Families and first-time pilots want a small flying camera that goes in a coat pocket or school bag, flies indoors and on calm days outdoors, and survives beginners. The product is a foldable dual-camera quadcopter. The pilot aims one camera; the other watches the ground so that the craft holds its place. Nose and tail must be easy to tell apart at dusk. The motors must stop on a radio command, and also from the craft itself if its software hangs.

This is a cheap product, and cost weighs heavily in every choice. The buyer makes toys and small electronics on its own assembly lines. It has moulding, pressing, machining, painting, joining and circuit assembly in house or nearby, and regular suppliers of motors, cells, fasteners, springs, optics and radio parts. Its test benches and chargers are built for 3.7 V.

| Need | Target or limit |
|---|---|
| Yearly volume | 100,000 |
| Folded, propellers fitted | 160 × 125 × 60 mm at most |
| Mass ready to fly | 200 g at most |
| Supply | 3.7 V nominal |
| Flight time, hovering | 12 min |
| Full-throttle lift | at least 1.5 × weight |
| Recharge from 5 V USB-C | 2 h at most |
| Camera aim, by radio | horizon to straight down in 2 s at most |
| Standing on a flat floor | camera free at every angle |
| Folding force at an arm's end | 1 to 3 N |
| Press on an open arm's end | 10 N up or down, no damage |
| Fall on to a hard floor | 1 m, cell not pierced |
| Battery change | by hand, 10 N at most |
| Air temperature | 0 to 40 °C |

The designer's answer:

**Twelve minutes on 3.7 V**

I budget 162 g, so each rotor carries 0.162 × 9.81 / 4 = 0.40 N in a hover. Large, slow rotors save the most current, because the ideal power for a given lift is inversely proportional to the diameter. I take 118 mm.

I estimate 7 A in a hover. A 1,800 mAh pouch cell would then run flat in 1.8 × 60 / 7 = 15 min, so 12 minutes uses 78% of it. The cell measures 10 × 30 × 52 mm and weighs 34 g. It is rated at 25C, or 45 A, against a peak of about 15 A.

**Getting 308 mm into 125 mm**

The front motors stand 190 mm apart, so the craft is 308 mm wide over its blade tips. The arms must fold. The hinges on each side are 68 mm apart, the front arm is 82 mm long and the rear one 73 mm.

- Folding the arms away from each other puts the motors 223 mm apart, which breaks the 160 mm limit.
- Folding them side by side at one level adds a second 19 mm motor cup on each flank, about 150 mm in all.
- Folding them one above the other works. The front roots lie at z = 33.3 mm under the shoulders, and the rear roots at 15.4 mm in bulges near the tail. The rear arms swing 112° forward, then the front arms 114° back over them.

A rigid propeller spoils this. The folded front motor lies 61 mm behind mid-body and the camera reaches 64 mm ahead of it, so a 59 mm blade pointing aft makes 184 mm. Turned aslant, as far as the 125 mm width allows, it still makes about 176 mm. A rigid propeller short enough would be about 90 mm across and need about 30% more power. So each blade swings on its own pin, 105° either way, and spin throws it out.

**A hinge that clicks and lets wires through**

Each arm ends in an 11 mm ring trapped between hull and top shell. It turns on a 6 mm post below and in a sleeve above. Three motor leads rise through its 5 mm bore, which also passes their plug. A wave washer presses the arm upward with about 10 N to stop rattle.

The ends of the slot in the top shell are the stops. An acetal bow clicks into a notch at each end. The notches lie 1° past the stops, so the arm is pressed against them. Riding on the ring, the bow is bent 0.92 mm; at an estimated 19 N/mm that is 17.5 N. On the 50° flank this gives 17.5 × 1.19 × 5.5 mm = 0.115 N m, and friction brings it to about 0.14 N m. That is 1.7 N at a front motor and 1.9 N at a rear one. A motor's reaction in flight is at most 7 mN m, a twentieth of it.

The neck is the arm's weak section: 9 × 6.9 mm with a 3 mm lead channel. I keep the channel narrow there and widen it to 6.7 mm further out. A 10 N press at the front motor acts 75 mm from the skin: 10 × 75 / 52 mm³ = 14 MPa, about a third of the 40 MPa or so at which ABS yields.

**Rotors without gears**

Each propeller hub is screwed to the bell of a 1503 outrunner wound for 4,300 rpm per volt, which gives 2.2 mN m per ampere. Hovering takes an estimated 3.8 mN m at 8,100 rpm. With 0.9 mN m of friction that is 2.1 A. The controllers end every pulse at 3.6 A, which leaves 7 mN m and about 10,700 rpm. Lift grows with speed squared: (10,700 / 8,100)² = 1.75 times the weight. The motor runs on two 1.5 × 4 × 2 mm ball bearings.

The blades are undyed PA6, which fills a 0.3 mm trailing edge. The hub is glass-filled PA6, because a blade pulls with about 22 N at full speed. Blades and arms carry one raised bar for anticlockwise rotors and two for clockwise, so that they can be matched.

**One camera axis**

A stabilised gimbal needs two or three motors and their control. The brief asks only for aim, so I use one tilt axis and leave steadying to electronics. A 1.7 g servo sits inside the head with its output pressed into one cheek, and so turns the head around itself. The cables leave through the other, hollow trunnion. If the 6 g head were 5 mm out of balance it would need 0.3 mN m; the servo is rated at 5 and peaks at 15.

The ground camera looks down through the belly. The lower lens on the nose is a moulded dummy. Two headlights mark the nose.

**The battery as a drawer**

The pack slides in from the tail, and its top forms part of the back. Bevels at its nose and funnels in its connector take up 0.3 mm of play on each side. A 14 × 1.7 mm latch under the floor is pinched against a ledge with about 5 N.

The case closes all round the cell and leaves 1.2 mm for swelling. A foam-padded wall stands across the cell's front. The charger, in the pack, gives 1.5 A.

**Moulds for 100,000 a year**

At this volume injection moulding suits most own parts. Shells, arms and cases are ABS with walls of 1.0 to 1.2 mm and mostly 0.6 to 1.5° of draft. The arms' channels open downward and the shell's slots run out at its seam, so these features need no slides. The hull, the battery case, the nose band and the cheeks do need them, for the holes in the hull's bulkhead, the USB port, the gap above the latch, the slanting lens holes and the cheeks' screw wells. Lenses are opal PC, windows smoked acrylic and pads die-cut foam. Motors, servo, cameras, video module, connectors, cell, washers and screws are bought.

**Wires and stopping**

The flight board lies on a deck above the battery. Its supply leads are soldered on the bench, and their loop lets the board lie aside while the battery plug is screwed down. The power button holds the four motor controllers in reset without help from the processor. There is no main switch; only pulling the battery isolates everything.

**Assembly and service**

Onto the hull go nose band, camera, deck, washers, arms and detents. The flight board follows, then the belly cover, whose cables hang out of the floor until they are plugged in. Four screws from below close the top shell. The pack and blades come last. Blades, arm covers and belly cover come off with a screwdriver. The pack is welded, so a worn cell means a new pack.

**Against the brief**

- Volume: the processes suit it, but cavities and cycle times aren't worked out yet. Cost: not costed; parts, moulds and labour must be priced before release.
- Folded size: met, about 143 × 113 × 53 mm at the worst camera angle, with the blades laid back by hand.
- Mass: met by estimate, 162 g; the pieces may add up to 170 g.
- Supply: met, one 3.7 V cell.
- Flight time: to be tested. At 170 g the current rises to about 7.5 A, and 12 minutes takes 83% of the cell.
- Lift: to be tested, estimated at 1.75 times the weight, or 1.66 at 170 g.
- Recharge: to be tested; 1.8 / 1.5 = 1.2 h plus the final taper.
- Camera aim: met by calculation, 4° up to 90° down in 94 / 60 = 1.6 s.
- Floor clearance: met, but only 3.2 mm at the worst tilt, so grass will foul the head.
- Folding force: 1.7 to 1.9 N by estimate, to be tested.
- Press on an arm: to be tested. The neck is sound, but the hinge turns the press into about 10 × 75 / 12.5 = 60 N on thin shells. The stress in the hull's shelf and the sleeve has yet to be calculated.
- Fall: to be tested.
- Battery change: the latch is within the limit; the connector's pull is to be tested.
- Temperature: to be tested. The flight board may reach 80 °C; how warm that makes the cell below, usually limited to 60 °C, has to be worked out.
- Dusk visibility: to be tested. Stopping: provided by radio and button, to be tested. Holding its place: the ground camera is there for it, to be tested.

Two weak spots stay open. The stowed rear blades clear the folding front arms by an estimated 0.3 mm, so they must be laid back before the front arms fold. A blade can tip nearly 1° on its pin, about 0.4 mm there and more toward its end, so the front arms must become shallower underneath, not only at their roots. The tilt drive has no slip clutch, so forcing the head by hand can strip its gears; beginners will do so, and it needs a clutch.

design.py (build123d, millimetres) builds the pieces and their assembly, and ends with product, the parts list, where each made piece names the folder of its shop programs. Its other words: bodies: what moves as one, the first standing still; joins: how the copies of a body hold; joints: a tree, each at 0 in the pose drawn; after: joints that move first; holds_by: the pair that keeps a setting, or hand, or load; stops: copies that meet at the end of a range; cables: drawn only; order: each copy with the way it comes from, and how far; show: about six seconds of the product at work; comes_out: pulls right out; bends: pressed aside as the other moves; limbs: a latch, tab or flap that bends as part of its piece; yearly: how many are made in a year; spec: the ratings, loads, sizes and flows of such a product; drives: what moves each axis; tools: tool points with their payload; balances: it walks, flies, swims or balances. Part 1 of 3:

FILE: design.py
"""Folding camera quadcopter. The nose points to -y; +x is the craft's left side."""
import math
from collections import namedtuple
from functools import cache

from build123d import *


# ---------------------------------------------------------------- general
WALL = 1.2
THIN = 1.0  # battery case, covers, ribs
DRAFT = 1.0
FINE_DRAFT = 0.6  # ribs, bores and bosses
PLAY = 0.1
SIDES = (1, -1)

Screw = namedtuple("Screw", "d head head_h pilot clear well boss")
SHELL_SCREW = Screw(1.7, 3.2, 1.4, 1.35, 1.9, 3.6, 3.8)  # thread-forming
SMALL_SCREW = Screw(1.4, 2.7, 1.15, 1.1, 1.6, 3.0, 3.0)  # thread-forming

# ---------------------------------------------------------------- body
WAIST = 20.6  # half width at the rear seam
TAIL_Y = 61.3
FLOOR_Z = 12.2  # underside of the hull
REAR_SEAM_Z = 14.2
FRONT_SEAM_Z = 33.2
SHELF_Z = FRONT_SEAM_Z - WALL
SEAM_STEP_Y = (-1.5, 1)  # where the seam drops from the front level to the rear one
NOSE_SEAM_Y, NOSE_SEAM_X, NOSE_SWEEP, NOSE_GAP = -54, 12.7, 0.7, 0.2

# Back: y, height of the spine, x and height of its edge (the tail horns from y = 38), height of the side wall
BACK = [
    (-57, 44.4, 16, 44.3, 41),
    (-41, 48.4, 16, 48.3, 45),
    (-28, 50.2, 16, 50.1, 46.5),
    (-17, 50.4, 16, 50.3, 46.5),
    (-7, 49.8, 16, 49.6, 46),
    (2, 49, 15.8, 48.7, 45.2),
    (13, 47.8, 15.3, 47.4, 44.2),
    (26, 45.9, 14.6, 45.5, 42.3),
    (36, 44.3, 14.2, 44.1, 40.4),
    (39, 43.8, 14.3, 44.5, 39.8),
    (44, 42.9, 14.5, 46.8, 38.9),
    (50, 41.7, 14.5, 47.8, 38),
    (56, 40.5, 14.1, 46.6, 37.3),
    (TAIL_Y, 39.4, 13.6, 44.4, 36.8),
]
# Shoulder: y at x = 22, sweep in plan, height of the flank's foot, x and height of the flank's top, x and height of the outer edge, its blend
SHOULDER_X, FLANK_FOOT_X = 22, 8
SHOULDER = [
    (-49, 0.7, 41.6, 16, 47.6, 28.5, 48.3, 6),
    (-40, 0.45, 45, 16, 50.8, 29.4, 51, 6.3),
    (-30, 0.1, 47.9, 16, 52.6, 30, 52.5, 6.5),
    (-20, -0.25, 48.1, 16.2, 52.6, 30.2, 52.6, 6.5),
    (-11, -0.6, 46.6, 16.7, 51.2, 30.1, 51.9, 6),
    (-6, -0.76, 45.4, 17.2, 50.1, 29.7, 50.8, 5),
    (-4.2, -0.8, 44.6, 17.6, 49.2, 28.9, 49.6, 4.5),
]
# Headlight pod: y at x = 22, sweep, inner x, outer x, bottom, foot and x of the flank, top, blend of the lower corners
POD = [
    (-55.4, 0.6, 15.9, 26.5, 35.2, 43.2, 18.6, 46.2, 5.3),
    (-54.9, 0.6, 14.4, 27.1, 34.1, 43.4, 17.7, 46.9, 6),
    (-53.6, 0.6, 13, 27.7, 33.2, 43.5, 17, 47.5, 6.3),
    (-50.5, 0.65, 11.6, 28.3, 32.5, 43.6, 16.4, 48.1, 5),
    (-46, 0.7, 10.2, 28.9, 31.8, 43.7, 16, 48.9, 2),
]
NOSE_BRIDGE = [(-48, 31.4), (-52, 31.6), (-59.1, 34.8), (-59.6, 44.4), (-48, 45.8)]  # side view, between the pods
# Rear knuckle: outline in plan at its foot and at its crown
KNUCKLE = [(17, 27.6), (31.4, 42), (31.4, 57.5), (27.5, 60.3), (17, 61)]
KNUCKLE_CROWN = [(17, 37), (22.5, 44), (22.5, 56), (21, 58.5), (17, 59.5)]
KNUCKLE_EDGE_Z, KNUCKLE_TOP_Z = 26.8, 30.2

BULKHEAD_Y, RECESS_Y, RECESS_X = -40.3, -37.2, 13.2
TUB = [(FLOOR_Z, 17.6, 18.8, 19.6), (20, 24, 21.1, 20.35), (FRONT_SEAM_Z, 24.3, 21.35, 20.55)]  # height, half widths at the bulkhead, the hinges and the waist
TUB_KNEE_Y, GUSSET = -25, 5
DECK_Z, DECK_FRONT = SHELF_Z, -32.2
RAIL_X, RAIL_Z = 11, 18  # battery rails
FRONT_SHELL_SCREW, REAR_SHELL_SCREW = (25.2, -34), (23.2, 56.7)
SCREW_SEAT = 1.6  # depth of the shell screws' heads under the hull's skin
NOSE_SCREW_X, NOSE_SCREW_Z, NOSE_LUG_Y = 6.5, 39.5, -50
DECK_SCREW, DECK_POST = (11, -23), 3.6
DECK_FOOT, DECK_FOOT_SEAT = (13.5, 27.5), FLOOR_Z + 1.3  # the deck's rear screws, driven from below
ROOF_RIB_X, GUIDE_X = 11.6, 16.8  # ribs in the top shell that guide the battery from above and from the sides
CABLE_PORT = (7, -28.5, -21.5)  # half width and ends of the hole in the floor
CAMERA_PORT = (5.2, 2.8)  # slot in the bulkhead
BELLY_Z, BELLY_X, BELLY_Y, BELLY_SLOPE = 5, 17, (-36, 24), 2.8
BELLY_SCREWS = [(0, -31.4), (0, 19.4)]
VENT_Y, VENT_PITCH, VENTS = -14.5, 3.6, 5
VIDEO_Y, VIDEO_Z, VIDEO_SIZE = -7, 9.4, (22, 26, 0.8)
VIDEO_SCREWS = [(8.8, VIDEO_Y - 10.8), (-8.8, VIDEO_Y + 10.8)]
VIDEO_SOCKET = (3.7, -10.5)  # on the module: for its feed at +x, for the nose camera at -x
AERIAL, AERIAL_AT = (5, 18, 0.2), (9.5, 8)  # Wi-Fi aerial on the belly cover's floor
FLOW_Y, MODULE = 11.4, 8  # downward camera and the side of both camera modules
BUTTON_Y, BUTTON_D, BUTTON_TOP = 13, 9, 48.1
BUTTON_SEAT, BUTTON_FLOAT, BUTTON_TRAVEL = 45.4, 0.4, 0.25  # the float under its collar keeps it from holding the switch down
LIGHT, LIGHT_ANGLE, LENS_D, LENS_DEPTH = (21.4, -55.76, 40.7), 31, 9.2, 3.4

# ---------------------------------------------------------------- arms
ARM_HALF, NECK_H, ARM_SPLIT = 4.5, 6.9, 5.4
CHANNEL_HALF, NECK_CHANNEL_HALF, CHANNEL_LAG = 3.35, 1.5, 0.6  # narrow in the neck, which bears the knocks
RING_R, JOURNAL_D, JOURNAL_H, WIRE_BORE, POST_D, POST_H = 5.5, 7, 2, 5, 6, 2.6  # a motor's plug passes the bore
NOTCH_DEPTH, NOTCH_FLANK, NOTCH_LEAD = 0.6, 50, 1  # V-notches in the ring, set 1 degree past the stops so that the arm is pressed against them
WASHER_OD, WASHER_ID, WASHER_T, WASHER_H, WASHER_SEAT = 8.4, 6.4, 0.12, 1, 0.5  # wave washer under the ring
CUP_R, CUP_IN, CUP_H, MOTOR_SINK = 9.7, 8.5, 9.9, 1.8  # the bell runs 0.6 above the cup's rim
# Beam: distance from the hinge, underside, top of the side, top, bevel
Arm = namedtuple("Arm", "pivot heading fold length cup_top beam")
FRONT = Arm((24, -20.6, FRONT_SEAM_Z + PLAY), -30, 114, 82, 9.1, [(17.6, 0, 6.4, NECK_H, 0.5), (21.6, -2.6, 7.3, 10.6, 2.1), (70, -0.8, 9.2, 12.5, 2.1)])
REAR = Arm((25.5, 47.8, 15.4), 29.5, -112, 73, 5.7, [(16.5, 0, 6.4, NECK_H, 0.5), (20.5, 0, 7.2, 10.2, 2.1), (25, -4.6, 7.2, 10.2, 2.1), (61, -4.2, 6.3, 9.3, 2.1)])
COVER_SCREW_X, COVER_SCREW_BACK, COVER_SEAT = 31, 18, 1.3  # from the hinge and from the motor
LEG_ANGLE = -30
# Leg: height, inner and outer face from the motor's axis, its two sides, bevel
LEG = [(8.3, 7.5, 10.4, -3.9, 3.9, 0.6), (ARM_SPLIT, 7.5, 15, -4.8, 4.6, 1.6), (-FRONT.pivot[2], 14, 17.4, -4.2, 1.5, 0.3)]
STUB_TOP, STUB_TIP = (7, 6), (4.8, 4.4)
FOOT_DISC_H, FOOT_SCREW_R, FOOT_SCREW_ANGLE = 1.6, 6.4, 80  # the disc that carries a rear stub, and its two screws
MARK, MARK_PITCH, MARK_BACK = (0.8, 2.6, 0.2), 1.6, 17.5  # raised bars on the arms, which tell the hand of their blades
DETENT_X, DETENT_SPAN, DETENT_H, DETENT_PRELOAD = 6.6, 9.5, 6.2, 0.32  # at rest the bow is strained by under 1%, so that it keeps its force
DETENT_T, DETENT_END_T = 1.5, 0.75  # the bow tapers from its nose to its pegs, so that it bends evenly
DETENT_PEG, DETENT_EYE, DETENT_NOSE_R, DETENT_RAMP = 2.3, 2.2, 0.6, (0.8, 2.4)

# ---------------------------------------------------------------- rotors
SPIN = {"front left": -1, "front right": 1, "rear left": 1, "rear right": -1}  # 1: anticlockwise from above
BELL_D, BELL_Z, MOTOR_H, CAP_H, SHAFT_D = 18.4, 2.4, 8.7, 1.5, 1.5
STATOR_D, STATOR_Z, STATOR_H, TEETH, MAGNETS = 15, 3, 3, 9, 12  # 1503 stator
MOTOR_TUBE, MOTOR_FOOT, BEARING_Z = 5.4, 1.8, (0.6, 4.6)  # bearings 1.5 x 4 x 2
MOTOR_SCREWS = [(4.5, 0), (-2.25, 3.9), (-2.25, -3.9)]  # M1.6 on a circle of 9
HUB_H, BLADE_PIN_X, BLADE_PIN_D, BLADE_PIN_H, BLADE_ROOT_R, BLADE_ROOT_H = 1.1, 5.5, 3.2, 1.3, 3.4, 1.2
BLADE_SCREW_HEAD, BLADE_MARK_X = 5.6, 6.5  # under this head a blade tips by less than 1 degree
BLADE_SCREW_L = 3.8  # ends inside the bell's cap, clear of the winding
# Blade: distance from its pin, leading and trailing edge, their heights, camber, thickness, thickness at the edges
BLADE = [
    (1.2, 3, -3, 0.6, 0.6, 0, 1.15, 1.1),
    (9.8, 3, -3, 0.6, 0.6, 0, 1.15, 1.1),
    (15, 4.6, -5.6, 0.9, -1.1, 0.35, 1.3, 0.4),
    (22, 5.6, -7.8, 0.8, -1.8, 0.55, 1.25, 0.3),
    (31, 5.6, -8, 1.05, -1.5, 0.6, 1.2, 0.3),
    (42, 4.8, -7, 1.35, -0.85, 0.55, 1.1, 0.3),
    (50.5, 3, -5, 1.55, 0.2, 0.3, 1, 0.3),
    (53.5, 0.4, -3, 1.3, 0.8, 0.05, 0.8, 0.3),
]
# Control points of the aerofoil's faces: share of the chord, of the camber and of the thickness. The nose is round and the thickest place lies at 45%, much as in the NACA 16 propeller sections
AEROFOIL = [(0, 0, 0), (0, 0, 0.45), (1 / 6, 2 / 3, 0.2), (1 / 2, 2, 1), (1, 0, 0)]
BLADE_SWING, BLADE_STOP_R, BLADE_SECTIONS = 105, 1.7, 40

# ---------------------------------------------------------------- camera
TILT_Y, TILT_Z, TILT_UP, TILT_RANGE = -52.9, 19.7, 4, 94
HEAD_X, HEAD_TOP, HEAD_BOTTOM, HEAD_FACE, HEAD_BACK, HEAD_WALL = 11.5, 11.6, -13.5, 9, -7.5, 1.1
FRAME_TOP, FRAME_BOTTOM, FRAME_X, FRAME_CORNER, FRAME_RIM, FRAME_BAR_Y, FRAME_H = 9.8, -13.1, (9.5, 8.5), 2.7, 1.15, -1.4, 1.4
WINDOW_SEAT, WINDOW_H = 0.3, 1
LENS_Y = (4, -6.9)
HEAD_SCREWS = [(8.2, 7), (-7.9, -9.2)]
SERVO_X, SERVO_Y, SERVO_HALF, SPLINE_D, SPLINE_FLAT, SPLINE_END = (-5, 8.6), (-10.4, 3.1), 3.1, 3.4, 2.6, 12.6  # 1.7 g servo
SPLINE_PRESS, SERVO_SQUEEZE = 0.08, 0.04  # the cheek grips the output's flats, and the head's halves the servo's case
CHEEK_X, CHEEK_W, CHEEK_R, CHEEK_HEEL = 11.8, 9, 8.7, -4.4
TRUNNION_D, TRUNNION_L, TRUNNION_BORE = 6.4, 2.2, 3.8
CHEEK_SCREW_X, CHEEK_SCREW_Z, CHEEK_SEAT = 16.2, 24.4, 2.2

# ---------------------------------------------------------------- battery and boards
PACK_X, PACK_Y, PACK_Z, PACK_SPLIT, PACK_TOP, PACK_PLAY = 16.4, -11.2, RAIL_Z + PLAY, 20.9, DECK_Z - 0.2, 0.3
PACK_NOSE, PACK_RAMP, PACK_CHIN = (2.2, 4.5), (1, 3.5), (0.5, 1.5)  # depth and length of the lead-ins at the nose's sides, top and bottom
WELD_STEP, WELD_RIDGE = (0.5, 0.6), (0.35, 0.3)  # width and height of the seam's step and of the energy director on it
SKIRT_X, SKIRT_Y = PACK_X + PACK_PLAY, (4, 24)  # sides of the battery tunnel
PANEL_X, PANEL_Y, PANEL_CORNER = 9.5, 26.1, 1.8  # its sides are parallel, so that the pack slides out
LATCH_X, LATCH_ROOT, LATCH_Z, LATCH_H, LATCH_BARB, LATCH_TAB, LATCH_LIFT = 7, 42, 14.7, 1.7, 1.1, 6, 4.9  # under the pack's closed floor
KEEL_X, KEEL_Y = 5.5, 28  # two ribs that stiffen the latch's root
CELL, CELL_Y = (30, 52, 10), 33.7  # 103052
CELL_PAD = (26, 48, 0.5)
CELL_Z = PACK_Z + THIN + CELL_PAD[2]  # 1.2 is left above the cell for its swelling
CELL_FRONT, CELL_TOP = CELL_Y - CELL[1] / 2, CELL_Z + CELL[2]
CRASH_PAD, CRASH_PAD_X, CRASH_WALL_X = (9, 8, 1), 8.8, 13.4  # foam and a wall across the cell's front; the wall ends short of one side for the charge leads
PACK_BOARD, PACK_BOARD_Y, PACK_BOARD_CORNER = (30, 15.4, 0.8), PACK_Y + 8.9, (1.8, 3.7)
PACK_PEGS = [(0, PACK_BOARD_Y + 0.4), (11.5, PACK_BOARD_Y + 5.2)]
PEG_D, PEG_POST = 1.5, 3.5
CELL_TAB_Y = PACK_BOARD_Y + 4.9  # where the cell's leads enter the battery board
CHARGER, CHARGER_Y, CHARGER_Z = (15.4, 20, 0.8), 49.3, 33.6  # board in the pack's hump
CHARGER_TOP, CHARGER_SCREWS = CHARGER_Z + CHARGER[2], [(-5.2, 42), (5.2, 42)]
SCREW_PAD = (5, 5, 2)  # keeps the charger's screws off the cell
CHARGE_LEAD_X, CHARGE_LEAD_TO = 1.3, (8, PACK_BOARD_Y + 2.1)  # half their pitch, and their place on the battery board
CHARGER_SOCKET_Y, CHARGER_POLES = 47.8, ("CELL+", "GND", "TEMP", "GND")  # under the charger: the charge leads, then the thermistor's
THERMISTOR, THERMISTOR_Y = (3.6, 4, 0.5), 57  # on the cell
USB_FACE, USB_OPENING = TAIL_Y - 0.8, (9.3, 3.6)  # USB-C receptacle in the pack's tail
POWER_SOCKET, POWER_PLUG_Y, POWER_BLADE_X, POWER_SCREW_X = (11, 6.5, 5), PACK_Y - 2.6, 2.5, 8.3
POWER_BLADE, POWER_FUNNEL = (0.6, 4.5, 3), (0.5, 1)  # the blades, and the width and depth of the lead-in round their slots
POWER_LEAD_Y = -12.1  # where the supply leads enter the flight board
BOARD_X, BOARD_Y, BOARD_Z, BOARD_H = 15, (-39, 23), 40.2, 1  # flight board
BOARD_TOP = BOARD_Z + BOARD_H
BOARD_SCREWS = [(side * 12, y) for y in (-29, 20) for side in SIDES]
CONTROL_AERIAL = (13.3, 2)  # foot of the quarter-wave wire
BAROMETER, FOAM, FOAM_WINDOW, FOAM_SQUEEZE, PAD_CORNER = (-8.5, 3.5), (8, 8, 2), 4.4, 0.6, 1.5
LIGHT_BOARD_D, LIGHT_BOARD_H, LIGHT_PAD = 10.6, 0.8, (1.1, 2.5)
SWITCH_H, PLUNGER_H = 1.8, 0.7
# Pico-EZmate sockets on the flight board: poles, x, y, direction of the leads
SOCKETS = {
    "front left motor": (3, 11.6, FRONT.pivot[1], 0), "front right motor": (3, -11.6, FRONT.pivot[1], 180),
    "rear left motor": (3, 11.6, 13, 0), "rear right motor": (3, -11.6, 13, 180),
    "left light": (2, 11.2, -35.6, -90), "right light": (2, -11.2, -35.6, -90),
    "servo": (3, -4.2, -35.6, -90), "video": (4, 3.6, -35.6, -90),
}
POLE_PITCH, SOCKET_L, SOCKET_H = 1.2, 4.6, 1.55


# ================================================================ features
def lean(height, draft=DRAFT):
    return height * math.tan(math.radians(draft))


def polar(r, angle, centre=(0, 0)):
    return centre[0] + r * math.cos(math.radians(angle)), centre[1] + r * math.sin(math.radians(angle))


def inset(points, by):
    """An anticlockwise polygon with every side moved inward."""
    moved = []
    for a, b, c in zip(points[-1:] + points[:-1], points, points[1:] + points[:1]):
        n, m = (Vector(p[1] - q[1], q[0] - p[0]).normalized() for p, q in ((a, b), (b, c)))
        step = (n + m) * (by / (1 + n.dot(m)))
        moved.append((b[0] + step.X, b[1] + step.Y))
    return moved


def blended(corners, blends):
    """A closed outline whose corners are rounded over the given lengths."""
    corners, turns = [Vector(c) for c in corners], []
    for k, (b, blend) in enumerate(zip(corners, blends)):
        ends = []
        for j in (k - 1, (k + 1) % len(corners)):
            way = corners[j] - b
            ends.append(b + way.normalized() * blend * min(1, 0.94 * way.length / (blend + blends[j])))
        turns.append((ends[0], ends[0] + (b - ends[0]) * 0.58, ends[1] + (b - ends[1]) * 0.58, ends[1]))
    return Wire([edge for turn, after in zip(turns, turns[1:] + turns[:1]) for edge in (Edge.make_bezier(*turn), Edge.make_line(turn[3], after[0]))])


def even(rows, count):
    """Rows at even steps, on curves that pass through the given ones and never overshoot them."""
    steps = [math.hypot(b[0] - a[0], max(abs(v - u) for u, v in zip(a[1:], b[1:]))) for a, b in zip(rows, rows[1:])]
    rates = [[(v - u) / h for u, v in zip(a, b)] for a, b, h in zip(rows, rows[1:], steps)]
    slopes = [rates[0], *([2 * p * q / (p + q) if p * q > 0 else 0 for p, q in zip(a, b)] for a, b in zip(rates, rates[1:])), rates[-1]]
    out = []
    for i in range(count):
        s, k = i * sum(steps) / (count - 1), 0
        while k < len(steps) - 1 and s > steps[k]:
            s, k = s - steps[k], k + 1
        t, h = s / steps[k], steps[k]
        out.append([(1 + 2 * t) * (1 - t) ** 2 * a + t * (1 - t) ** 2 * h * p + t * t * (3 - 2 * t) * b + t * t * (t - 1) * h * q for a, b, p, q in zip(rows[k], rows[k + 1], slopes[k], slopes[k + 1])])
    return out


def both(shape):
    """A shape and its mirror image on the other side of the craft."""
    return [shape, shape.mirror(Plane.YZ)]


@cache
def back(wall=0.0):
    """The long middle of the body with its tail horns, wall under the skin."""
    sections = []
    for y, top, edge_x, edge_z, side_z in even(BACK[:-1] + [(TAIL_Y - wall, *BACK[-1][1:])], 36):
        half = [(WAIST + lean(REAR_SEAM_Z - 8), 8), (WAIST - lean(side_z - REAR_SEAM_Z), side_z), (edge_x, edge_z), (10, top)]
        corners = inset(half + [(-x, z) for x, z in half[::-1]], wall * 1.03)
        blends = [1, 3 - wall / 2, 2.2 - wall / 2, 0.8]
        sections.append(blended([(x, y - lean(z - REAR_SEAM_Z), z) for x, z in corners], blends + blends[::-1]))
    return Solid.make_loft(sections)


@cache
def shoulder(wall=0.0):
    """The left shoulder, from the nose seam to its swept rear face."""
    rows = SHOULDER if not wall else SHOULDER[:-2] + [(SHOULDER[-1][0] - 1.3 * wall, *SHOULDER[-2][1:])]
    sections = []
    for y, sweep, foot_z, flank_x, flank_z, out_x, out_z, blend in even(rows, 26):
        corners = inset([(FLANK_FOOT_X, 28), (out_x + 0.1, 28), (out_x - 0.5, out_z), (flank_x, flank_z), (FLANK_FOOT_X, foot_z)], wall * 1.05)
        sections.append(blended([(x, y + sweep * (x - SHOULDER_X) - lean(z - 42, 1.5), z) for x, z in corners], [1, 1, blend - wall, 1.4, 0.6]))
    return Solid.make_loft(sections)


@cache
def knuckle(wall=0.0):
    """The bulge that houses the root of the left rear arm."""
    blends = [1, 3.5 - wall, 2.5 - wall, 2.5 - wall, 1]
    foot = inset(KNUCKLE, wall - lean(REAR_SEAM_Z - 10, 1.5))
    edge = inset(KNUCKLE, wall + lean(KNUCKLE_EDGE_Z - REAR_SEAM_Z, 1.5))
    levels = [(foot, 10), (inset(edge, -0.03), KNUCKLE_EDGE_Z - 1 - wall / 2), (inset(edge, 0.6), KNUCKLE_EDGE_Z - wall * 0.9), (inset(KNUCKLE_CROWN, wall / 3), KNUCKLE_TOP_Z - wall)]
    return Solid.make_loft([blended([(x, y, z) for x, y in outline], blends) for outline, z in levels], ruled=True)


@cache
def body_skin(wall=0.0):
    with BuildPart() as skin:
        add(back(wall))
        add(both(shoulder(wall)), clean=False)
        add(both(knuckle(wall)), clean=False)
    return skin.part


@cache
def pod(wall=0.0):
    """The left headlight pod."""
    rows = POD if not wall else [(POD[0][0] + 1.17 * wall, *POD[2][1:])] + POD[3:]
    sections = []
    for y, sweep, in_x, out_x, bottom, foot_z, flank_x, top, blend in even(rows, 5 if wall else 11):
        corners = inset([(in_x, bottom), (out_x, bottom), (out_x, top), (flank_x, top), (in_x, foot_z)], wall)
        blends = [max(b - wall, 0.8) for b in (blend, blend, 6.3, 2.8, 2.8)]
        sections.append(blended([(x, y + sweep * (x - SHOULDER_X), z) for x, z in corners], blends))
    return Solid.make_loft(sections)


@cache
def nose_skin(wall=0.0):
    with BuildPart() as skin:
        profile = inset(NOSE_BRIDGE[::-1], wall)
        extrude(Face(blended([(-20, y, z) for y, z in profile], [0.2, 1.6 - wall, 1.6 - wall, 0.5, 0.2])), 40, dir=(1, 0, 0))
        add(slab(inset(symmetric([(11.6, -61.2), (18, -56), (18.5, -48)]), wall), 20, 60), mode=Mode.INTERSECT)
        add(both(pod(wall)), clean=False)
    return skin.part


def slab(points, z0, z1, draft=0.0):
    """A polygon in plan at z0, raised or sunk to z1 and narrowing on the way."""
    area = sum(a[0] * b[1] - a[1] * b[0] for a, b in zip(points, points[1:] + points[:1]))
    points = points if area > 0 else points[::-1]
    rings = [[(x, y, z) for x, y in inset(points, by)] for z, by in ((z0, 0), (z1, lean(abs(z1 - z0), draft)))]
    walls = [[a, b, d, c] for a, b, c, d in zip(rings[0], rings[0][1:] + rings[0][:1], rings[1], rings[1][1:] + rings[1][:1])]
    return Solid(Shell([Face(Wire.make_polygon(corners)) for corners in rings + walls])).fix()


def nose_side(gap=0.0):
    """All that lies ahead of the nose seam."""
    y, reach = NOSE_SEAM_Y + gap, 60
    return slab([(NOSE_SEAM_X, y), (NOSE_SEAM_X + reach, y + reach * NOSE_SWEEP), (NOSE_SEAM_X + reach, -120), (-NOSE_SEAM_X - reach, -120), (-NOSE_SEAM_X - reach, y + reach * NOSE_SWEEP), (-NOSE_SEAM_X, y)], -20, 90)


def hull_side():
    """All that lies under the seam between top shell and hull."""
    corners = [(-120, FRONT_SEAM_Z), (SEAM_STEP_Y[0], FRONT_SEAM_Z), (SEAM_STEP_Y[1], REAR_SEAM_Z), (120, REAR_SEAM_Z), (120, -40), (-120, -40)]
    return Solid.extrude(Face(Wire.make_polygon([(-80, y, z) for y, z in corners])), (160, 0, 0))


def symmetric(half):
    """The left half of an outline, from front to rear, completed by its mirror image."""
    return half + [(-x, y) for x, y in half[::-1]]


def rib(x0, x1, y0, y1, z0, z1, draft=FINE_DRAFT):
    return slab([(x0, y0), (x1, y0), (x1, y1), (x0, y1)], z0, z1, draft)


def turned(profile, at=(0, 0, 0), axis=(0, 0, 1)):
    """Points (radius, height) revolved about an axis."""
    return Solid.revolve(Face(Wire.make_polygon([(r, 0, h) for r, h in profile])), 360, Axis.Z).moved(Plane(at, z_dir=axis).location)


def boss(x, y, root, tip, d, lead_in=0.0, draft=FINE_DRAFT):
    """A round boss or core pin, d across at its tip and wider by the draft at its root."""
    high = abs(tip - root)
    end = [(d / 2, high - lead_in), (d / 2 - lead_in, high)] if lead_in else [(d / 2, high)]
    return turned([(0, 0), (d / 2 + lean(high, draft), 0), *end, (0, high)], (x, y, root), (0, 0, tip - root))


def bore(at, axis, d, depth, lead_in=0.25, draft=0.0):
    """A hole with a lead-in, from its mouth along the axis; d holds halfway down."""
    wide, narrow = d / 2 + lean(depth / 2, draft), d / 2 - lean(depth / 2, draft)
    mouth = [(wide + lead_in, 0), (wide, lead_in)] if lead_in else [(wide, 0)]
    return turned([(0, 0), *mouth, (narrow, depth), (0, depth)], at, axis)


def pilot(at, axis, screw, depth):
    """The cored hole in which a screw forms its thread."""
    return bore(at, axis, screw.pilot, depth, draft=FINE_DRAFT)


def screw_well(x, y, mouth, seat, end, screw):
    """The well for a screw's head from mouth to seat, and its clearance hole on to end."""
    deep, through = abs(seat - mouth), abs(end - mouth)
    return turned([(0, 0), (screw.well / 2 + lean(deep, FINE_DRAFT), 0), (screw.well / 2, deep), (screw.clear / 2, deep), (screw.clear / 2, through), (0, through)], (x, y, mouth), (0, 0, seat - mouth))


def stack(levels, blends):
    """A ruled loft through outlines in plan, each at its height."""
    return Solid.make_loft([blended([(x, y, z) for x, y in outline], blends) if blends else Wire.make_polygon([(x, y, z) for x, y in outline]) for outline, z in levels], ruled=True)


def across(profile, half, x=0.0):
    """A side view (y, z) drawn out to both sides of x."""
    return Solid.extrude(Face(Wire.make_polygon([(x - half, y, z) for y, z in profile])), (2 * half, 0, 0))


def mirrored(part, about=Plane.XZ):
    with BuildPart() as other:
        add(part)
        mirror(about=about, mode=Mode.REPLACE)
    return other.part


# ================================================================ body
def arm_slot(arm, bottom):
    """The room that the neck of a left arm sweeps; its two ends are the stops of the fold."""
    first, last = sorted((arm.heading, arm.heading + arm.fold))
    top, reach = arm.pivot[2] + NECK_H + PLAY, 19
    half = ARM_HALF + 0.01 + lean(arm.pivot[2] + ARM_SPLIT - bottom, FINE_DRAFT)
    start, end = polar(half, first - 90, arm.pivot), polar(half, last + 90, arm.pivot)
    return slab([start, polar(reach, first, start), polar(reach, (first + last) / 2, arm.pivot), polar(reach, last, end), end], bottom, top, FINE_DRAFT)


def panel(half, front, rear, z0, z1, corner):
    """The outline of the battery's panel, with its round front corners, raised from z0 to z1."""
    outline = symmetric([(half, front), (half, rear)])
    return stack([(outline, z0), (inset(outline, lean(z1 - z0, FINE_DRAFT)), z1)], [corner, corner / 3, corner / 3, corner])


def pack_opening():
    """The battery's way through the tail and the back."""
    return [
        rib(-PACK_X - PACK_PLAY - 0.2, PACK_X + PACK_PLAY + 0.2, TAIL_Y - 3, TAIL_Y + 3, REAR_SEAM_Z - 1, DECK_Z),
        panel(PANEL_X + PACK_PLAY + 0.2, PANEL_Y - PACK_PLAY - 0.1, TAIL_Y + 2, PACK_TOP - 1, 52, PANEL_CORNER + PACK_PLAY),
    ]


def detent_pegs(arm):
    return [(arm.pivot[0] - DETENT_X, arm.pivot[1] + side * DETENT_SPAN) for side in SIDES]


def detent_z(arm):
    return arm.pivot[2] + 0.2


SHELL_SCREWS = [(*FRONT_SHELL_SCREW, SHELF_Z + SCREW_SEAT), (*REAR_SHELL_SCREW, FLOOR_Z + SCREW_SEAT)]
ROOF_Z = 56  # above all of the skin


def top_shell_fittings():
    """Left half of what hangs from the roof: journal sleeves, screw bosses, and ribs that hold the detents down and guide the battery."""
    with BuildPart() as inside:
        for arm in (FRONT, REAR):
            x, y, z = arm.pivot
            face = z + NECK_H + PLAY
            add(boss(x, y, face + 14, face, JOURNAL_D + 2.5))
            add(rib(x + 2, x + 9, y - 3.2, y + 3.2, face + 14, face))
            add(bore((x, y, face), (0, 0, 1), JOURNAL_D + 2 * PLAY, JOURNAL_H + 0.4, 0.3, DRAFT), mode=Mode.SUBTRACT)
            add(boss(x, y, face, face + 14, JOURNAL_D - 0.4), mode=Mode.SUBTRACT)
            add(rib(x - 7, x, y - 1.7, y + 1.7, face, face + 14), mode=Mode.SUBTRACT)  # way out for the motor leads
            for px, py in detent_pegs(arm):
                inner = GUIDE_X if arm is REAR else px - DETENT_EYE / 2
                add(rib(inner, px + 2.8, py - THIN / 2, py + THIN / 2, detent_z(arm) + DETENT_H + PLAY, ROOF_Z, -FINE_DRAFT))
        add(rib(ROOF_RIB_X - THIN / 2, ROOF_RIB_X + THIN / 2, SKIRT_Y[1] + 0.5, TAIL_Y, DECK_Z, ROOF_Z, -FINE_DRAFT))
        for x, y, seat in SHELL_SCREWS:
            add(boss(x, y, seat + 20, seat + WALL, SHELL_SCREW.boss))
            add(pilot((x, y, seat + WALL), (0, 0, 1), SHELL_SCREW, 5.6), mode=Mode.SUBTRACT)
        x, y, seat = SHELL_SCREWS[0]
        add(rib(x + 1.2, x + 6, y - 0.65, y + 0.65, seat + 20, seat + 2 * WALL))
        x, y, seat = SHELL_SCREWS[1]
        add(rib(x - 1.5, x + 1.5, y + 1.2, y + 6, seat + 20, seat + WALL))
    return inside.part


def button_hole():
    return boss(0, BUTTON_Y, BUTTON_SEAT - 1, BUTTON_TOP + 2, BUTTON_D + 0.35)


def make_top_shell():
    with BuildPart() as shell:
        add(body_skin(), clean=False)
        add(body_skin(WALL), mode=Mode.SUBTRACT, clean=False)
        collar = boss(0, BUTTON_Y, ROOF_Z, BUTTON_SEAT, BUTTON_D + 2.6)
        rim = BOARD_TOP + FOAM[2] - FOAM_SQUEEZE
        hood = boss(*BAROMETER, ROOF_Z, rim, FOAM_WINDOW + 2 * WALL).cut(boss(*BAROMETER, rim, ROOF_Z, FOAM_WINDOW - 0.3))  # squeezes the foam round the barometer
        fittings = [f for left in top_shell_fittings().solids() for f in both(left)] + [collar, hood]
        add([solid for f in fittings for solid in f.intersect(body_skin(WALL / 2)).solids()], clean=False)
        add([hull_side(), nose_side()], mode=Mode.SUBTRACT, clean=False)
        add(both(arm_slot(FRONT, FRONT_SEAM_Z - 1)) + both(arm_slot(REAR, REAR_SEAM_Z - 1)), mode=Mode.SUBTRACT, clean=False)
        add(pack_opening(), mode=Mode.SUBTRACT, clean=False)
        add(button_hole(), mode=Mode.SUBTRACT, clean=False)
        add(rib(-0.9, 0.9, BUTTON_Y - 7, BUTTON_Y - 4, BUTTON_SEAT - 1, BUTTON_SEAT + 1.3), mode=Mode.SUBTRACT, clean=False)  # keyway of the button
    return shell.part


def tub(wall=0.0):
    """The deep front of the hull, with the recess in which the camera head swings."""
    levels = []
    for k, (z, nose_x, knee_x, waist_x) in enumerate(TUB):
        y = BULKHEAD_Y + lean(CHEEK_SCREW_Z - z, FINE_DRAFT)
        half = [(RECESS_X - 0.5 + lean(FRONT_SEAM_Z - z, FINE_DRAFT), y + RECESS_Y - BULKHEAD_Y), (RECESS_X + lean(FRONT_SEAM_Z - z, FINE_DRAFT), y), (nose_x + (0.5 * wall if k == 0 else 0), y), (knee_x, TUB_KNEE_Y), (waist_x, SEAM_STEP_Y[1] + 1 + 2 * wall)]
        levels.append((inset(symmetric(half), wall), z + (wall if k != 1 else 0.3 * wall)))
    return stack(levels, None)


def tray(wall=0.0):
    """The shallow rear of the hull."""
    return rib(wall - WAIST, WAIST - wall, SEAM_STEP_Y[1] - 0.2, TAIL_Y - wall, FLOOR_Z + wall, REAR_SEAM_Z + wall, 0)


def ear():
    """The solid floor of the left rear knuckle."""
    return Solid.extrude(Face(blended([(x, y, FLOOR_Z) for x, y in KNUCKLE], [1, 3.5, 2.5, 2.5, 1])), (0, 0, REAR_SEAM_Z - FLOOR_Z))


def shelf():
    """The underside of the shoulders and of the nose."""
    under_shoulder = shoulder().intersect(Face(Plane.XY.offset(FRONT_SEAM_Z))).faces()[0]
    return [*both(Solid.extrude(under_shoulder, (0, 0, -WALL))), rib(-15, 15, NOSE_SEAM_Y - 1, RECESS_Y + 1, SHELF_Z, FRONT_SEAM_Z, 0)]


def bulkhead_holes():
    """Pilot holes for the cheeks' screws and the way in for the camera's cables and their plugs."""
    pilots = [pilot((side * CHEEK_SCREW_X, BULKHEAD_Y - 0.02, CHEEK_SCREW_Z), (0, 1, 0), SHELL_SCREW, 4.7) for side in SIDES]
    with BuildPart() as slot:
        with BuildSketch(Plane.XZ.offset(0.02 - BULKHEAD_Y)):
            with Locations((-CHEEK_SCREW_X, TILT_Z)):
                SlotOverall(*CAMERA_PORT, rotation=90)
        extrude(amount=-5.85)
    return pilots + slot.solids()


def make_hull():
    floor = FLOOR_Z + WALL
    with BuildPart() as hull:
        add([tub(), tray(), *both(ear())])
        add(shelf())
        add(hull_side(), mode=Mode.INTERSECT)
        add([nose_side(), tub(WALL), tray(WALL)], mode=Mode.SUBTRACT)
        left = []
        # hinge posts, and pegs for the rear detents
        x, y, z = FRONT.pivot
        left.append(boss(x, y, SHELF_Z + 0.5, z + POST_H, POST_D, 0.3, 0))
        x, y, z = REAR.pivot
        left += [boss(x, y, floor - 0.5, z - PLAY, 2 * RING_R - 1.6), boss(x, y, floor, z + POST_H, POST_D, 0.3, 0)]
        for x, y in detent_pegs(REAR):
            left += [boss(x, y, floor - 0.5, detent_z(REAR), DETENT_PEG + 1.5), boss(x, y, floor, detent_z(REAR) + DETENT_H - PLAY, DETENT_PEG, 0.3)]
        left += [boss(x, y, seat - 1, seat + WALL, SHELL_SCREW.well + 1.9) for x, y, seat in SHELL_SCREWS]
        # battery rails, the lip that locates the top shell, bosses for the deck and the battery plug, lugs for the nose
        left.append(rib(RAIL_X - 0.55, RAIL_X + 0.55, PACK_Y, TAIL_Y - 0.6, floor - 0.5, RAIL_Z))
        left += [rib(WAIST - WALL - 1.2, outer, 5, 27, floor - 0.5, top) for outer, top in ((WAIST - WALL - 0.15, REAR_SEAM_Z + 2), (WAIST - WALL / 2, REAR_SEAM_Z))]
        left += [boss(*DECK_SCREW, floor - 0.5, DECK_Z, DECK_POST, 0.3), boss(POWER_SCREW_X, POWER_PLUG_Y, floor - 0.5, PACK_SPLIT, SHELL_SCREW.boss)]
        left.append(boss(*DECK_FOOT, floor - 0.5, DECK_FOOT_SEAT + THIN, SMALL_SCREW.well + 1.9))
        x, y = DECK_SCREW
        left += rib(x, x + 12, y - 0.7, y + 0.7, floor - 0.5, DECK_Z - 2).intersect(tub(WALL / 2)).solids()  # braces the deck's post
        left.append(rib(NOSE_SCREW_X - 3, NOSE_SCREW_X + 3, NOSE_LUG_Y - 0.07, NOSE_LUG_Y + 1.3, SHELF_Z + 0.5, NOSE_SCREW_Z + 2.2))
        left.append(rib(BELLY_X - 2.9, BELLY_X - 1.9, -20, 10, FLOOR_Z + 0.5, FLOOR_Z - 0.9))  # locates the belly cover
        x, y = TUB[-1][1], BULKHEAD_Y
        left += slab([(x - GUSSET, y), (x, y), (x, y + GUSSET)], FRONT_SEAM_Z, FLOOR_Z, -FINE_DRAFT).intersect(tub(WALL / 2)).solids()  # carries a front arm's knocks round the corner
        add([shape for feature in left for shape in both(feature)])
        add(both(rib(CHEEK_SCREW_X - 2.6, CHEEK_SCREW_X + 2.6, BULKHEAD_Y, BULKHEAD_Y + 5.8, FLOOR_Z, CHEEK_SCREW_Z + 2).intersect(tub(WALL / 2)).solids()[0]))  # bosses for the cheeks' screws
        add(rib(-PACK_X - 0.2, PACK_X + 0.2, TAIL_Y - WALL, TAIL_Y, floor - 0.5, RAIL_Z - PLAY))  # sill under the battery
        add(rib(-LATCH_X - 0.5, LATCH_X + 0.5, TAIL_Y - 3, TAIL_Y + 2, RAIL_Z, LATCH_Z - PLAY), mode=Mode.SUBTRACT)  # the latch passes here and catches what is left
        add([boss(x, y, floor - 0.5, RAIL_Z - 0.2, SHELL_SCREW.boss) for x, y in BELLY_SCREWS])
        holes = [boss(*arm.pivot[:2], arm.pivot[2] + POST_H, z, POST_D - 2.4) for arm, z in ((FRONT, FRONT_SEAM_Z), (REAR, floor))]
        holes += [screw_well(x, y, seat - SCREW_SEAT, seat, seat + WALL, SHELL_SCREW) for x, y, seat in SHELL_SCREWS]
        holes.append(screw_well(*DECK_FOOT, FLOOR_Z, DECK_FOOT_SEAT, DECK_FOOT_SEAT + THIN, SMALL_SCREW))
        holes += [pilot((*DECK_SCREW, DECK_Z), (0, 0, -1), SHELL_SCREW, 5), pilot((POWER_SCREW_X, POWER_PLUG_Y, PACK_SPLIT), (0, 0, -1), SHELL_SCREW, 5)]
        holes += [rib(NOSE_SCREW_X - 1, NOSE_SCREW_X + 1, NOSE_LUG_Y - 1, NOSE_LUG_Y + 2, NOSE_SCREW_Z + 3, NOSE_SCREW_Z - 0.95)]
        add([shape for hole in holes for shape in both(hole)], mode=Mode.SUBTRACT)
        add([pilot((x, y, FLOOR_Z), (0, 0, 1), SHELL_SCREW, 4.3) for x, y in BELLY_SCREWS], mode=Mode.SUBTRACT)
        add(bulkhead_holes(), mode=Mode.SUBTRACT)
        with BuildSketch(Plane.XY.offset(FLOOR_Z)):
            with Locations((0, (CABLE_PORT[1] + CABLE_PORT[2]) / 2)):
                RectangleRounded(2 * CABLE_PORT[0], CABLE_PORT[2] - CABLE_PORT[1], 1.5)
        extrude(amount=WALL, mode=Mode.SUBTRACT)
    return hull.part


def light_plane(side):
    """On the face of a headlight pod, z looking out."""
    angle = math.radians(LIGHT_ANGLE)
    return Plane((side * LIGHT[0], *LIGHT[1:]), x_dir=(math.cos(angle), side * math.sin(angle), 0), z_dir=(side * math.sin(angle), -math.cos(angle), 0))


def lens_hole(side):
    plane = light_plane(side)
    return bore(plane.origin + plane.z_dir, -plane.z_dir, LENS_D + 2 * PLAY, WALL + 1.05, 0)


def make_nose_band():
    with BuildPart() as nose:
        add(nose_skin())
        add(nose_skin(WALL), mode=Mode.SUBTRACT, clean=False)
        add(nose_side(-NOSE_GAP), mode=Mode.INTERSECT, clean=False)
        add([lens_hole(side) for side in SIDES], mode=Mode.SUBTRACT, clean=False)
        for side in SIDES:  # screw bosses
            add(Plane.XZ * boss(side * NOSE_SCREW_X, NOSE_SCREW_Z, -NOSE_BRIDGE[2][0] - 0.4, -NOSE_LUG_Y, SHELL_SCREW.boss), clean=False)
            add(pilot((side * NOSE_SCREW_X, NOSE_LUG_Y, NOSE_SCREW_Z), (0, -1, 0), SHELL_SCREW, 8), mode=Mode.SUBTRACT, clean=False)
    return nose.part


def make_headlight_lens():
    r, flange = LENS_D / 2, LIGHT_BOARD_D / 2
    with BuildPart() as lens:
        with BuildSketch(Plane.XZ):
            with BuildLine():
                Polyline((r, 0), (r, -WALL), (flange, -WALL), (flange, -LENS_DEPTH), (flange - 1.1, -LENS_DEPTH), (r - 1.2, -0.9), (0, -0.7), (0, 0.5))
                ThreePointArc((0, 0.5), (r / 2, 0.38), (r, 0))
            make_face()
        revolve(axis=Axis.Z)
    return lens.part


def make_power_button():
    """Its underside is the tip of the stem."""
    stem_z = BOARD_TOP + SWITCH_H + PLUNGER_H
    seat, top = BUTTON_SEAT - BUTTON_FLOAT - stem_z, BUTTON_TOP - stem_z
    face = Plane((0, 0, top), x_dir=(1, 0, 0), z_dir=(0, math.sin(math.radians(7)), math.cos(math.radians(7))))
    with BuildPart() as button:
        add([boss(0, 0, seat, top + 1, BUTTON_D), boss(0, 0, seat, seat - THIN, BUTTON_D + 2)])
        add(rib(-0.7, 0.7, -BUTTON_D / 2 - 0.9, -BUTTON_D / 2 + 0.5, seat, seat + 1.2))  # key
        split(bisect_by=face, keep=Keep.BOTTOM)
        add(turned([(0, 0.1), (3.5, 0.1), (3.1, -0.3), (0, -0.3)], face.origin, face.z_dir), mode=Mode.SUBTRACT)  # dish for the fingertip
        add(boss(0, 0, seat - THIN, top - 2, BUTTON_D - 2.2), mode=Mode.SUBTRACT)
        add(boss(0, 0, top - 1.5, 0, 2))
    return button.part


def belly(wall=0.0):
    half = [(BELLY_X, BELLY_Y[0]), (BELLY_X, BELLY_Y[1])]
    rim = FLOOR_Z - THIN
    slope = BELLY_SLOPE / (rim - BELLY_Z)
    levels = [(slope * (rim - BELLY_Z - wall), BELLY_Z + wall), (lean(THIN), rim), (0, FLOOR_Z)]
    return stack([(inset(symmetric(half), 1.08 * wall + by), z) for by, z in levels], [5 - wall] * 4)


def make_belly_cover():
    """Holds the video module and the downward camera."""
    floor = BELLY_Z + HEAD_WALL
    with BuildPart() as cover:
        add(belly())
        add(belly(HEAD_WALL), mode=Mode.SUBTRACT)
        for x, y in BELLY_SCREWS:
            add(boss(x, y, BELLY_Z, FLOOR_Z, SHELL_SCREW.well + 2))
            add(screw_well(x, y, BELLY_Z, FLOOR_Z - 1.5, FLOOR_Z, SHELL_SCREW), mode=Mode.SUBTRACT)
        for x, y in VIDEO_SCREWS:
            add(boss(x, y, floor - 0.5, VIDEO_Z, SMALL_SCREW.boss + 0.2))
            add(pilot((x, y, VIDEO_Z), (0, 0, -1), SMALL_SCREW, 3.4), mode=Mode.SUBTRACT)
        pocket = MODULE / 2 + PLAY
        add(both(rib(pocket, pocket + WALL, FLOW_Y - 3, FLOW_Y + 3, floor - 0.5, VIDEO_Z + 1)))
        with BuildSketch(Plane.XY.offset(BELLY_Z)):
            with Locations((0, FLOW_Y)):
                Circle(2.5)
            with Locations(*[(0, VENT_Y + k * VENT_PITCH) for k in range(VENTS)]):
                SlotOverall(13, 1.6)
        extrude(amount=HEAD_WALL, mode=Mode.SUBTRACT)
    return cover.part


def skirt(inner=0.0, outer=THIN):
    """The left side of the battery tunnel, which splays toward its foot."""
    foot, (y0, y1) = FLOOR_Z + WALL, SKIRT_Y
    outline = lambda x, front, rear: [(x + inner, front), (x + outer, front), (x + outer, rear), (x + inner, rear)]
    return stack([(outline(SKIRT_X + lean(DECK_Z - foot, FINE_DRAFT), y0 + 3, y1 + lean(DECK_Z - foot, FINE_DRAFT)), foot), (outline(SKIRT_X, y0, y1), DECK_Z)], None)


def deck_foot_hole():
    return pilot((*DECK_FOOT, DECK_FOOT_SEAT + THIN), (0, 0, 1), SMALL_SCREW, RAIL_Z - 0.2 - DECK_FOOT_SEAT - THIN)


def deck_foot():
    """The lug that reaches from the left skirt's rear edge in under the battery."""
    (x, y), bottom, top = DECK_FOOT, DECK_FOOT_SEAT + THIN, RAIL_Z - 0.2
    inner, outer, edge = SKIRT_X + 0.25, SKIRT_X + THIN + 0.1, SKIRT_Y[1]
    lug = slab([(inner, edge - 1), (outer, edge - 1), (outer, y - 0.6), (outer - 1.5, y + 0.9), (x, y + 0.9), (x, y - 0.9), (inner - 2, y - 0.9), (inner, edge + 0.6)], bottom, top, FINE_DRAFT)
    return lug.fuse(boss(x, y, bottom, top, SMALL_SCREW.boss)).cut(deck_foot_hole())

def make_deck():
    """Roof and sides of the battery tunnel, screwed down at its four corners; it carries the flight board and the front detents."""
    top = DECK_Z + WALL
    with BuildPart() as deck:
        with BuildSketch(Plane.XY.offset(DECK_Z)):
            Polygon(*symmetric([(18.2, DECK_FRONT), (19, DECK_FRONT + 0.8), (19, -9), (SKIRT_X + THIN, -6), (SKIRT_X + THIN, SKIRT_Y[1])]), align=None)
            with Locations((0, POWER_PLUG_Y + 2.1)):  # the battery plug goes in through this window
                RectangleRounded(22, 11, 1.5, mode=Mode.SUBTRACT)
            with Locations((0, -22)):  # for the loop of its leads
                RectangleRounded(12, 15, 2, mode=Mode.SUBTRACT)
            with Locations(*[(side * 7, y) for side in SIDES for y in (1, 13)]):
                RectangleRounded(11, 9, 2, mode=Mode.SUBTRACT)
            with Locations(*[(side * DECK_SCREW[0], DECK_SCREW[1]) for side in SIDES]):
                Circle(SHELL_SCREW.clear / 2, mode=Mode.SUBTRACT)
        extrude(amount=WALL)
        add(both(skirt()) + both(deck_foot()))
        r = (DECK_POST + PLAY) / 2
        add(both(turned([(r, 0), (r + THIN, 0), (r + THIN, -1.3), (r + 0.3, -1.3), (r, -1)], (*DECK_SCREW, DECK_Z))))  # collars that centre it on the hull's posts
        for x, y in BOARD_SCREWS:
            add(boss(x, y, top, BOARD_Z, SMALL_SCREW.boss + 0.2))
            add(pilot((x, y, BOARD_Z), (0, 0, -1), SMALL_SCREW, 4), mode=Mode.SUBTRACT)
        for x, y in detent_pegs(FRONT):
            add(both(boss(x, y, top, detent_z(FRONT), DETENT_PEG + 0.7)) + both(boss(x, y, top, detent_z(FRONT) + DETENT_H - PLAY, DETENT_PEG, 0.3)))
    return deck.part


# ================================================================ arms
def make_detent_spring():
    """A greased acetal bow of 19 N/mm on two pegs. Its nose clicks into the notches of an arm's ring and, with the washer's friction, holds 0.14 N m."""
    tip = DETENT_X - RING_R + NOTCH_DEPTH + DETENT_PRELOAD
    back, high = DETENT_RAMP
    with BuildPart() as bow:
        add(slab(symmetric([(DETENT_END_T / 2, -DETENT_SPAN), (DETENT_T / 2, 0), (DETENT_END_T / 2, DETENT_SPAN)]), DETENT_H, 0, FINE_DRAFT))
        with BuildSketch(Plane.XY.offset(DETENT_H)):
            with Locations((tip / 2 - 0.1, 0)):
                SlotOverall(tip + 0.2, 2 * DETENT_NOSE_R)
        extrude(amount=-DETENT_H, taper=FINE_DRAFT)
        with BuildSketch(Plane.XZ):  # the ramp bends the bow as it is pushed down its pegs
            Polygon((tip - back, 0), (tip, 0), (tip, high), align=None)
        extrude(amount=1, both=True, mode=Mode.SUBTRACT)
        for side in SIDES:
            add(boss(0, side * DETENT_SPAN, DETENT_H, 0, 2 * (DETENT_EYE - lean(DETENT_H, FINE_DRAFT))))
            add(bore((0, side * DETENT_SPAN, 0), (0, 0, 1), DETENT_PEG + lean(DETENT_H, FINE_DRAFT) + PLAY, DETENT_H, 0.2, FINE_DRAFT), mode=Mode.SUBTRACT)
    return bow.part


def make_wave_washer():
    """Drawn free. Squeezed by 0.3, its three waves press an arm up against the top shell with 10 N, so that it doesn't rock."""
    rise, steps = WASHER_H - WASHER_T, 24
    sections = []
    for k in range(steps + 1):
        z = rise * (1 - math.cos(3 * k * math.tau / steps)) / 2
        corners = [(WASHER_ID / 2, z), (WASHER_OD / 2, z), (WASHER_OD / 2, z + WASHER_T), (WASHER_ID / 2, z + WASHER_T)]
        sections.append(Wire.make_polygon([(*polar(r, k * 360 / steps), h) for r, h in corners]))
    with BuildPart() as washer:
        add([Solid.make_loft(half, ruled=True) for half in (sections[: steps // 2 + 1], sections[steps // 2 :])])
    return washer.part


def beam_rows(arm):
    return [(0, *arm.beam[0][1:]), *arm.beam, (arm.length - 6, *arm.beam[-1][1:])]


def underside(arm, x):
    rows = beam_rows(arm)
    a, b = next((a, b) for a, b in zip(rows, rows[1:]) if x <= b[0])
    return a[1] + (b[1] - a[1]) * (x - a[0]) / (b[0] - a[0])


def beam(arm):
    sections = []
    for x, bottom, side_top, top, bevel in beam_rows(arm):
        half = [(ARM_HALF - lean(ARM_SPLIT - bottom, FINE_DRAFT), bottom), (ARM_HALF, ARM_SPLIT), (ARM_HALF - lean(side_top - ARM_SPLIT), side_top), (ARM_HALF - bevel, top)]
        sections.append(Wire.make_polygon([(x, y, z) for y, z in symmetric(half)]))
    return Solid.make_loft(sections, ruled=True)


def channel(arm, grow=0.0):
    """The way of the motor leads along an arm, open underneath. It reaches into the cup's floor, so that the plug passes."""
    low = arm.cup_top - THIN
    neck, *rows = [(x + CHANNEL_LAG, side_top - 0.4 - (2.1 - bevel) * 0.35, top - 1.1, bevel * 0.65) for x, _, side_top, top, bevel in arm.beam]
    rows = [(WIRE_BORE / 2 - 1, *neck[1:]), neck, *rows[:-1], (arm.length - 15, *rows[-1][1:]), (arm.length - 10.5, low - 0.3, low, 0.3), (arm.length - 6, low - 0.3, low, 0.3)]
    sections = []
    for x, side_top, top, bevel in rows:
        mouth = grow + (NECK_CHANNEL_HALF if x <= neck[0] else CHANNEL_HALF)
        wide = mouth - lean(side_top + 4, FINE_DRAFT)
        half = [(mouth + lean(2, FINE_DRAFT), -6), (wide, side_top + grow), (wide - bevel, top + grow)]
        sections.append(Wire.make_polygon([(x, y, z) for y, z in symmetric(half)]))
    return Solid.make_loft(sections, ruled=True)


def motor_seat(arm):
    return arm.cup_top - MOTOR_SINK


def motor_pocket(arm):
    """The motor's room in the cup, and the scallop that clears the bell."""
    top = arm.cup_top
    return turned([(0, motor_seat(arm)), (CUP_IN, motor_seat(arm)), (CUP_IN + 0.05, top), (CUP_R + 0.2, top), (CUP_R + 4, top + 4), (0, top + 4)], (arm.length, 0, 0))


def ring_hollows():
    """Seats for the wave washer and the hull's post, and the bore for the leads."""
    seat = POST_D / 2 + PLAY
    top = NECK_H + JOURNAL_H
    return turned([(0, 0), (WASHER_OD / 2 + 0.15, 0), (WASHER_OD / 2 + 0.1, WASHER_SEAT), (seat + 0.3, WASHER_SEAT), (seat + lean(POST_H / 2), WASHER_SEAT + 0.3), (seat - lean(POST_H / 2), POST_H + 0.2), (WIRE_BORE / 2, POST_H + 0.2), (WIRE_BORE / 2 - lean(6, FINE_DRAFT), top), (0, top)])


def cover_screws(arm):
    return [(x, underside(arm, x) + COVER_SEAT) for x in (COVER_SCREW_X, arm.length - COVER_SCREW_BACK)]


def foot_screws(arm):
    return [polar(FOOT_SCREW_R, side * FOOT_SCREW_ANGLE, (arm.length, 0)) for side in SIDES]


def notch():
    """A detent notch at +x. It runs out through the ring's top, where it widens as a lead-in."""
    slope = math.tan(math.radians(NOTCH_FLANK))
    apex = RING_R - NOTCH_DEPTH + DETENT_NOSE_R * (1 - math.hypot(1, slope))
    flank = [(r, (r - apex) / slope) for r in (RING_R - NOTCH_DEPTH - PLAY, RING_R + 0.3)]
    outline = [(r, -w) for r, w in flank] + flank[::-1]
    return stack([(inset(outline, -lean(ARM_SPLIT, FINE_DRAFT)), 0), (outline, ARM_SPLIT), (inset(outline, -0.15), NECK_H)], None)


def hand_marks(x, z, spin):
    """One bar for an anticlockwise rotor and two for a clockwise one, alike on arm and blades."""
    width, length, high = MARK
    return [rib(x + u - width / 2, x + u + width / 2, -length / 2, length / 2, z - 0.4, z + high, 0) for u in ((0,) if spin > 0 else (-MARK_PITCH / 2, MARK_PITCH / 2))]


def leg_place():
    return Location((FRONT.length, 0, 0), (0, 0, LEG_ANGLE))


def leg():
    outline = lambda u0, u1, v0, v1, bevel: [(u0, v0), (u1 - bevel, v0), (u1, v0 + bevel), (u1, v1 - bevel), (u1 - bevel, v1), (u0, v1)]
    return leg_place() * stack([(outline(*row[1:]), row[0]) for row in LEG], None)


def leg_groove():
    """Cores out the leg from its inner side."""
    (top, _, out_top, *_), (tip, _, out_tip, v0, v1, _) = LEG[1:]
    outline = lambda u, less: [(7, v0 + THIN + less), (u, v0 + THIN + less), (u, v1 - THIN - less), (7, v1 - THIN - less)]
    return leg_place() * stack([(outline(out_top - 1.4, lean(top - tip, FINE_DRAFT)), top - 1.4), (outline(out_tip - 1.3, 0), tip)], None)


def arm_body(arm, spin):
    """A left arm along +x; the origin is on its hinge, under the ring."""
    top, bottom, floor = arm.cup_top, arm.cup_top - CUP_H, motor_seat(arm) - WALL
    journal = JOURNAL_D / 2
    with BuildPart() as body:
        add(beam(arm))
        add(turned([(0, 0), (RING_R - lean(ARM_SPLIT, FINE_DRAFT), 0), (RING_R, ARM_SPLIT), (RING_R - 0.03, NECK_H), (journal, NECK_H), (journal, NECK_H + JOURNAL_H - 0.3), (journal - 0.3, NECK_H + JOURNAL_H), (0, NECK_H + JOURNAL_H)]))
        add(turned([(0, bottom), (CUP_R - lean(ARM_SPLIT - bottom, FINE_DRAFT), bottom), (CUP_R, ARM_SPLIT), (CUP_R - lean(top - ARM_SPLIT), top), (0, top)], (arm.length, 0, 0)))
        if arm is FRONT:
            add(leg())
            add(leg_groove(), mode=Mode.SUBTRACT)
        add([motor_pocket(arm), boss(arm.length, 0, bottom - 6, floor, 2 * CUP_IN, draft=DRAFT)], mode=Mode.SUBTRACT)
        add(channel(arm), mode=Mode.SUBTRACT)
        add(ring_hollows(), mode=Mode.SUBTRACT)
        lead = math.copysign(NOTCH_LEAD, arm.fold)
        add([notch().rotate(Axis.Z, 180 - arm.heading - turn) for turn in (-lead, arm.fold + lead)], mode=Mode.SUBTRACT)
        (x0, _, _, z0, _), (x1, _, _, z1, _) = arm.beam[-2:]
        mark_x = arm.length - MARK_BACK
        add(hand_marks(mark_x, z0 + (z1 - z0) * (mark_x - x0) / (x1 - x0), spin))
        for x, seat in cover_screws(arm):
            add(boss(x, 0, arm.beam[1][3] - 0.5 if x < arm.length / 2 else arm.beam[-1][3] - 0.7, seat + THIN, SMALL_SCREW.boss))
            add(pilot((x, 0, seat + THIN), (0, 0, 1), SMALL_SCREW, 3.8), mode=Mode.SUBTRACT)
        disc = bottom + (THIN if arm is FRONT else FOOT_DISC_H)
        for angle in (60, -60) if arm is FRONT else (0, FOOT_SCREW_ANGLE, -FOOT_SCREW_ANGLE, 140, -140):  # ribs on which the cover's disc bears
            add(Location((arm.length, 0, 0), (0, 0, angle)) * rib(CUP_IN - 1.5, CUP_IN + 0.6, -0.55, 0.55, floor + 0.3, disc))
        if arm is REAR:
            add([boss(x, y, floor + 0.3, disc, SMALL_SCREW.boss) for x, y in foot_screws(arm)])
            add([pilot((x, y, disc), (0, 0, 1), SMALL_SCREW, 4.4) for x, y in foot_screws(arm)], mode=Mode.SUBTRACT)
        with BuildSketch(Plane.XY.offset(floor)):
            with Locations((arm.length, 0)):
                Circle(2.2)
                with Locations(*MOTOR_SCREWS):
                    Circle(0.9)
        extrude(amount=WALL, mode=Mode.SUBTRACT)
    return body.part


def make_front_left_arm():
    return arm_body(FRONT, SPIN["front left"])


def make_front_right_arm():
    return mirrored(arm_body(FRONT, SPIN["front right"]))


def make_rear_left_arm():
    return arm_body(REAR, SPIN["rear left"])


def make_rear_right_arm():
    return mirrored(arm_body(REAR, SPIN["rear right"]))


def cover_line(arm):
    """The underside of an arm from its ring to its motor's axis."""
    return [(RING_R + 0.3, 0), *(row[:2] for row in arm.beam), (arm.length, arm.cup_top - CUP_H)]
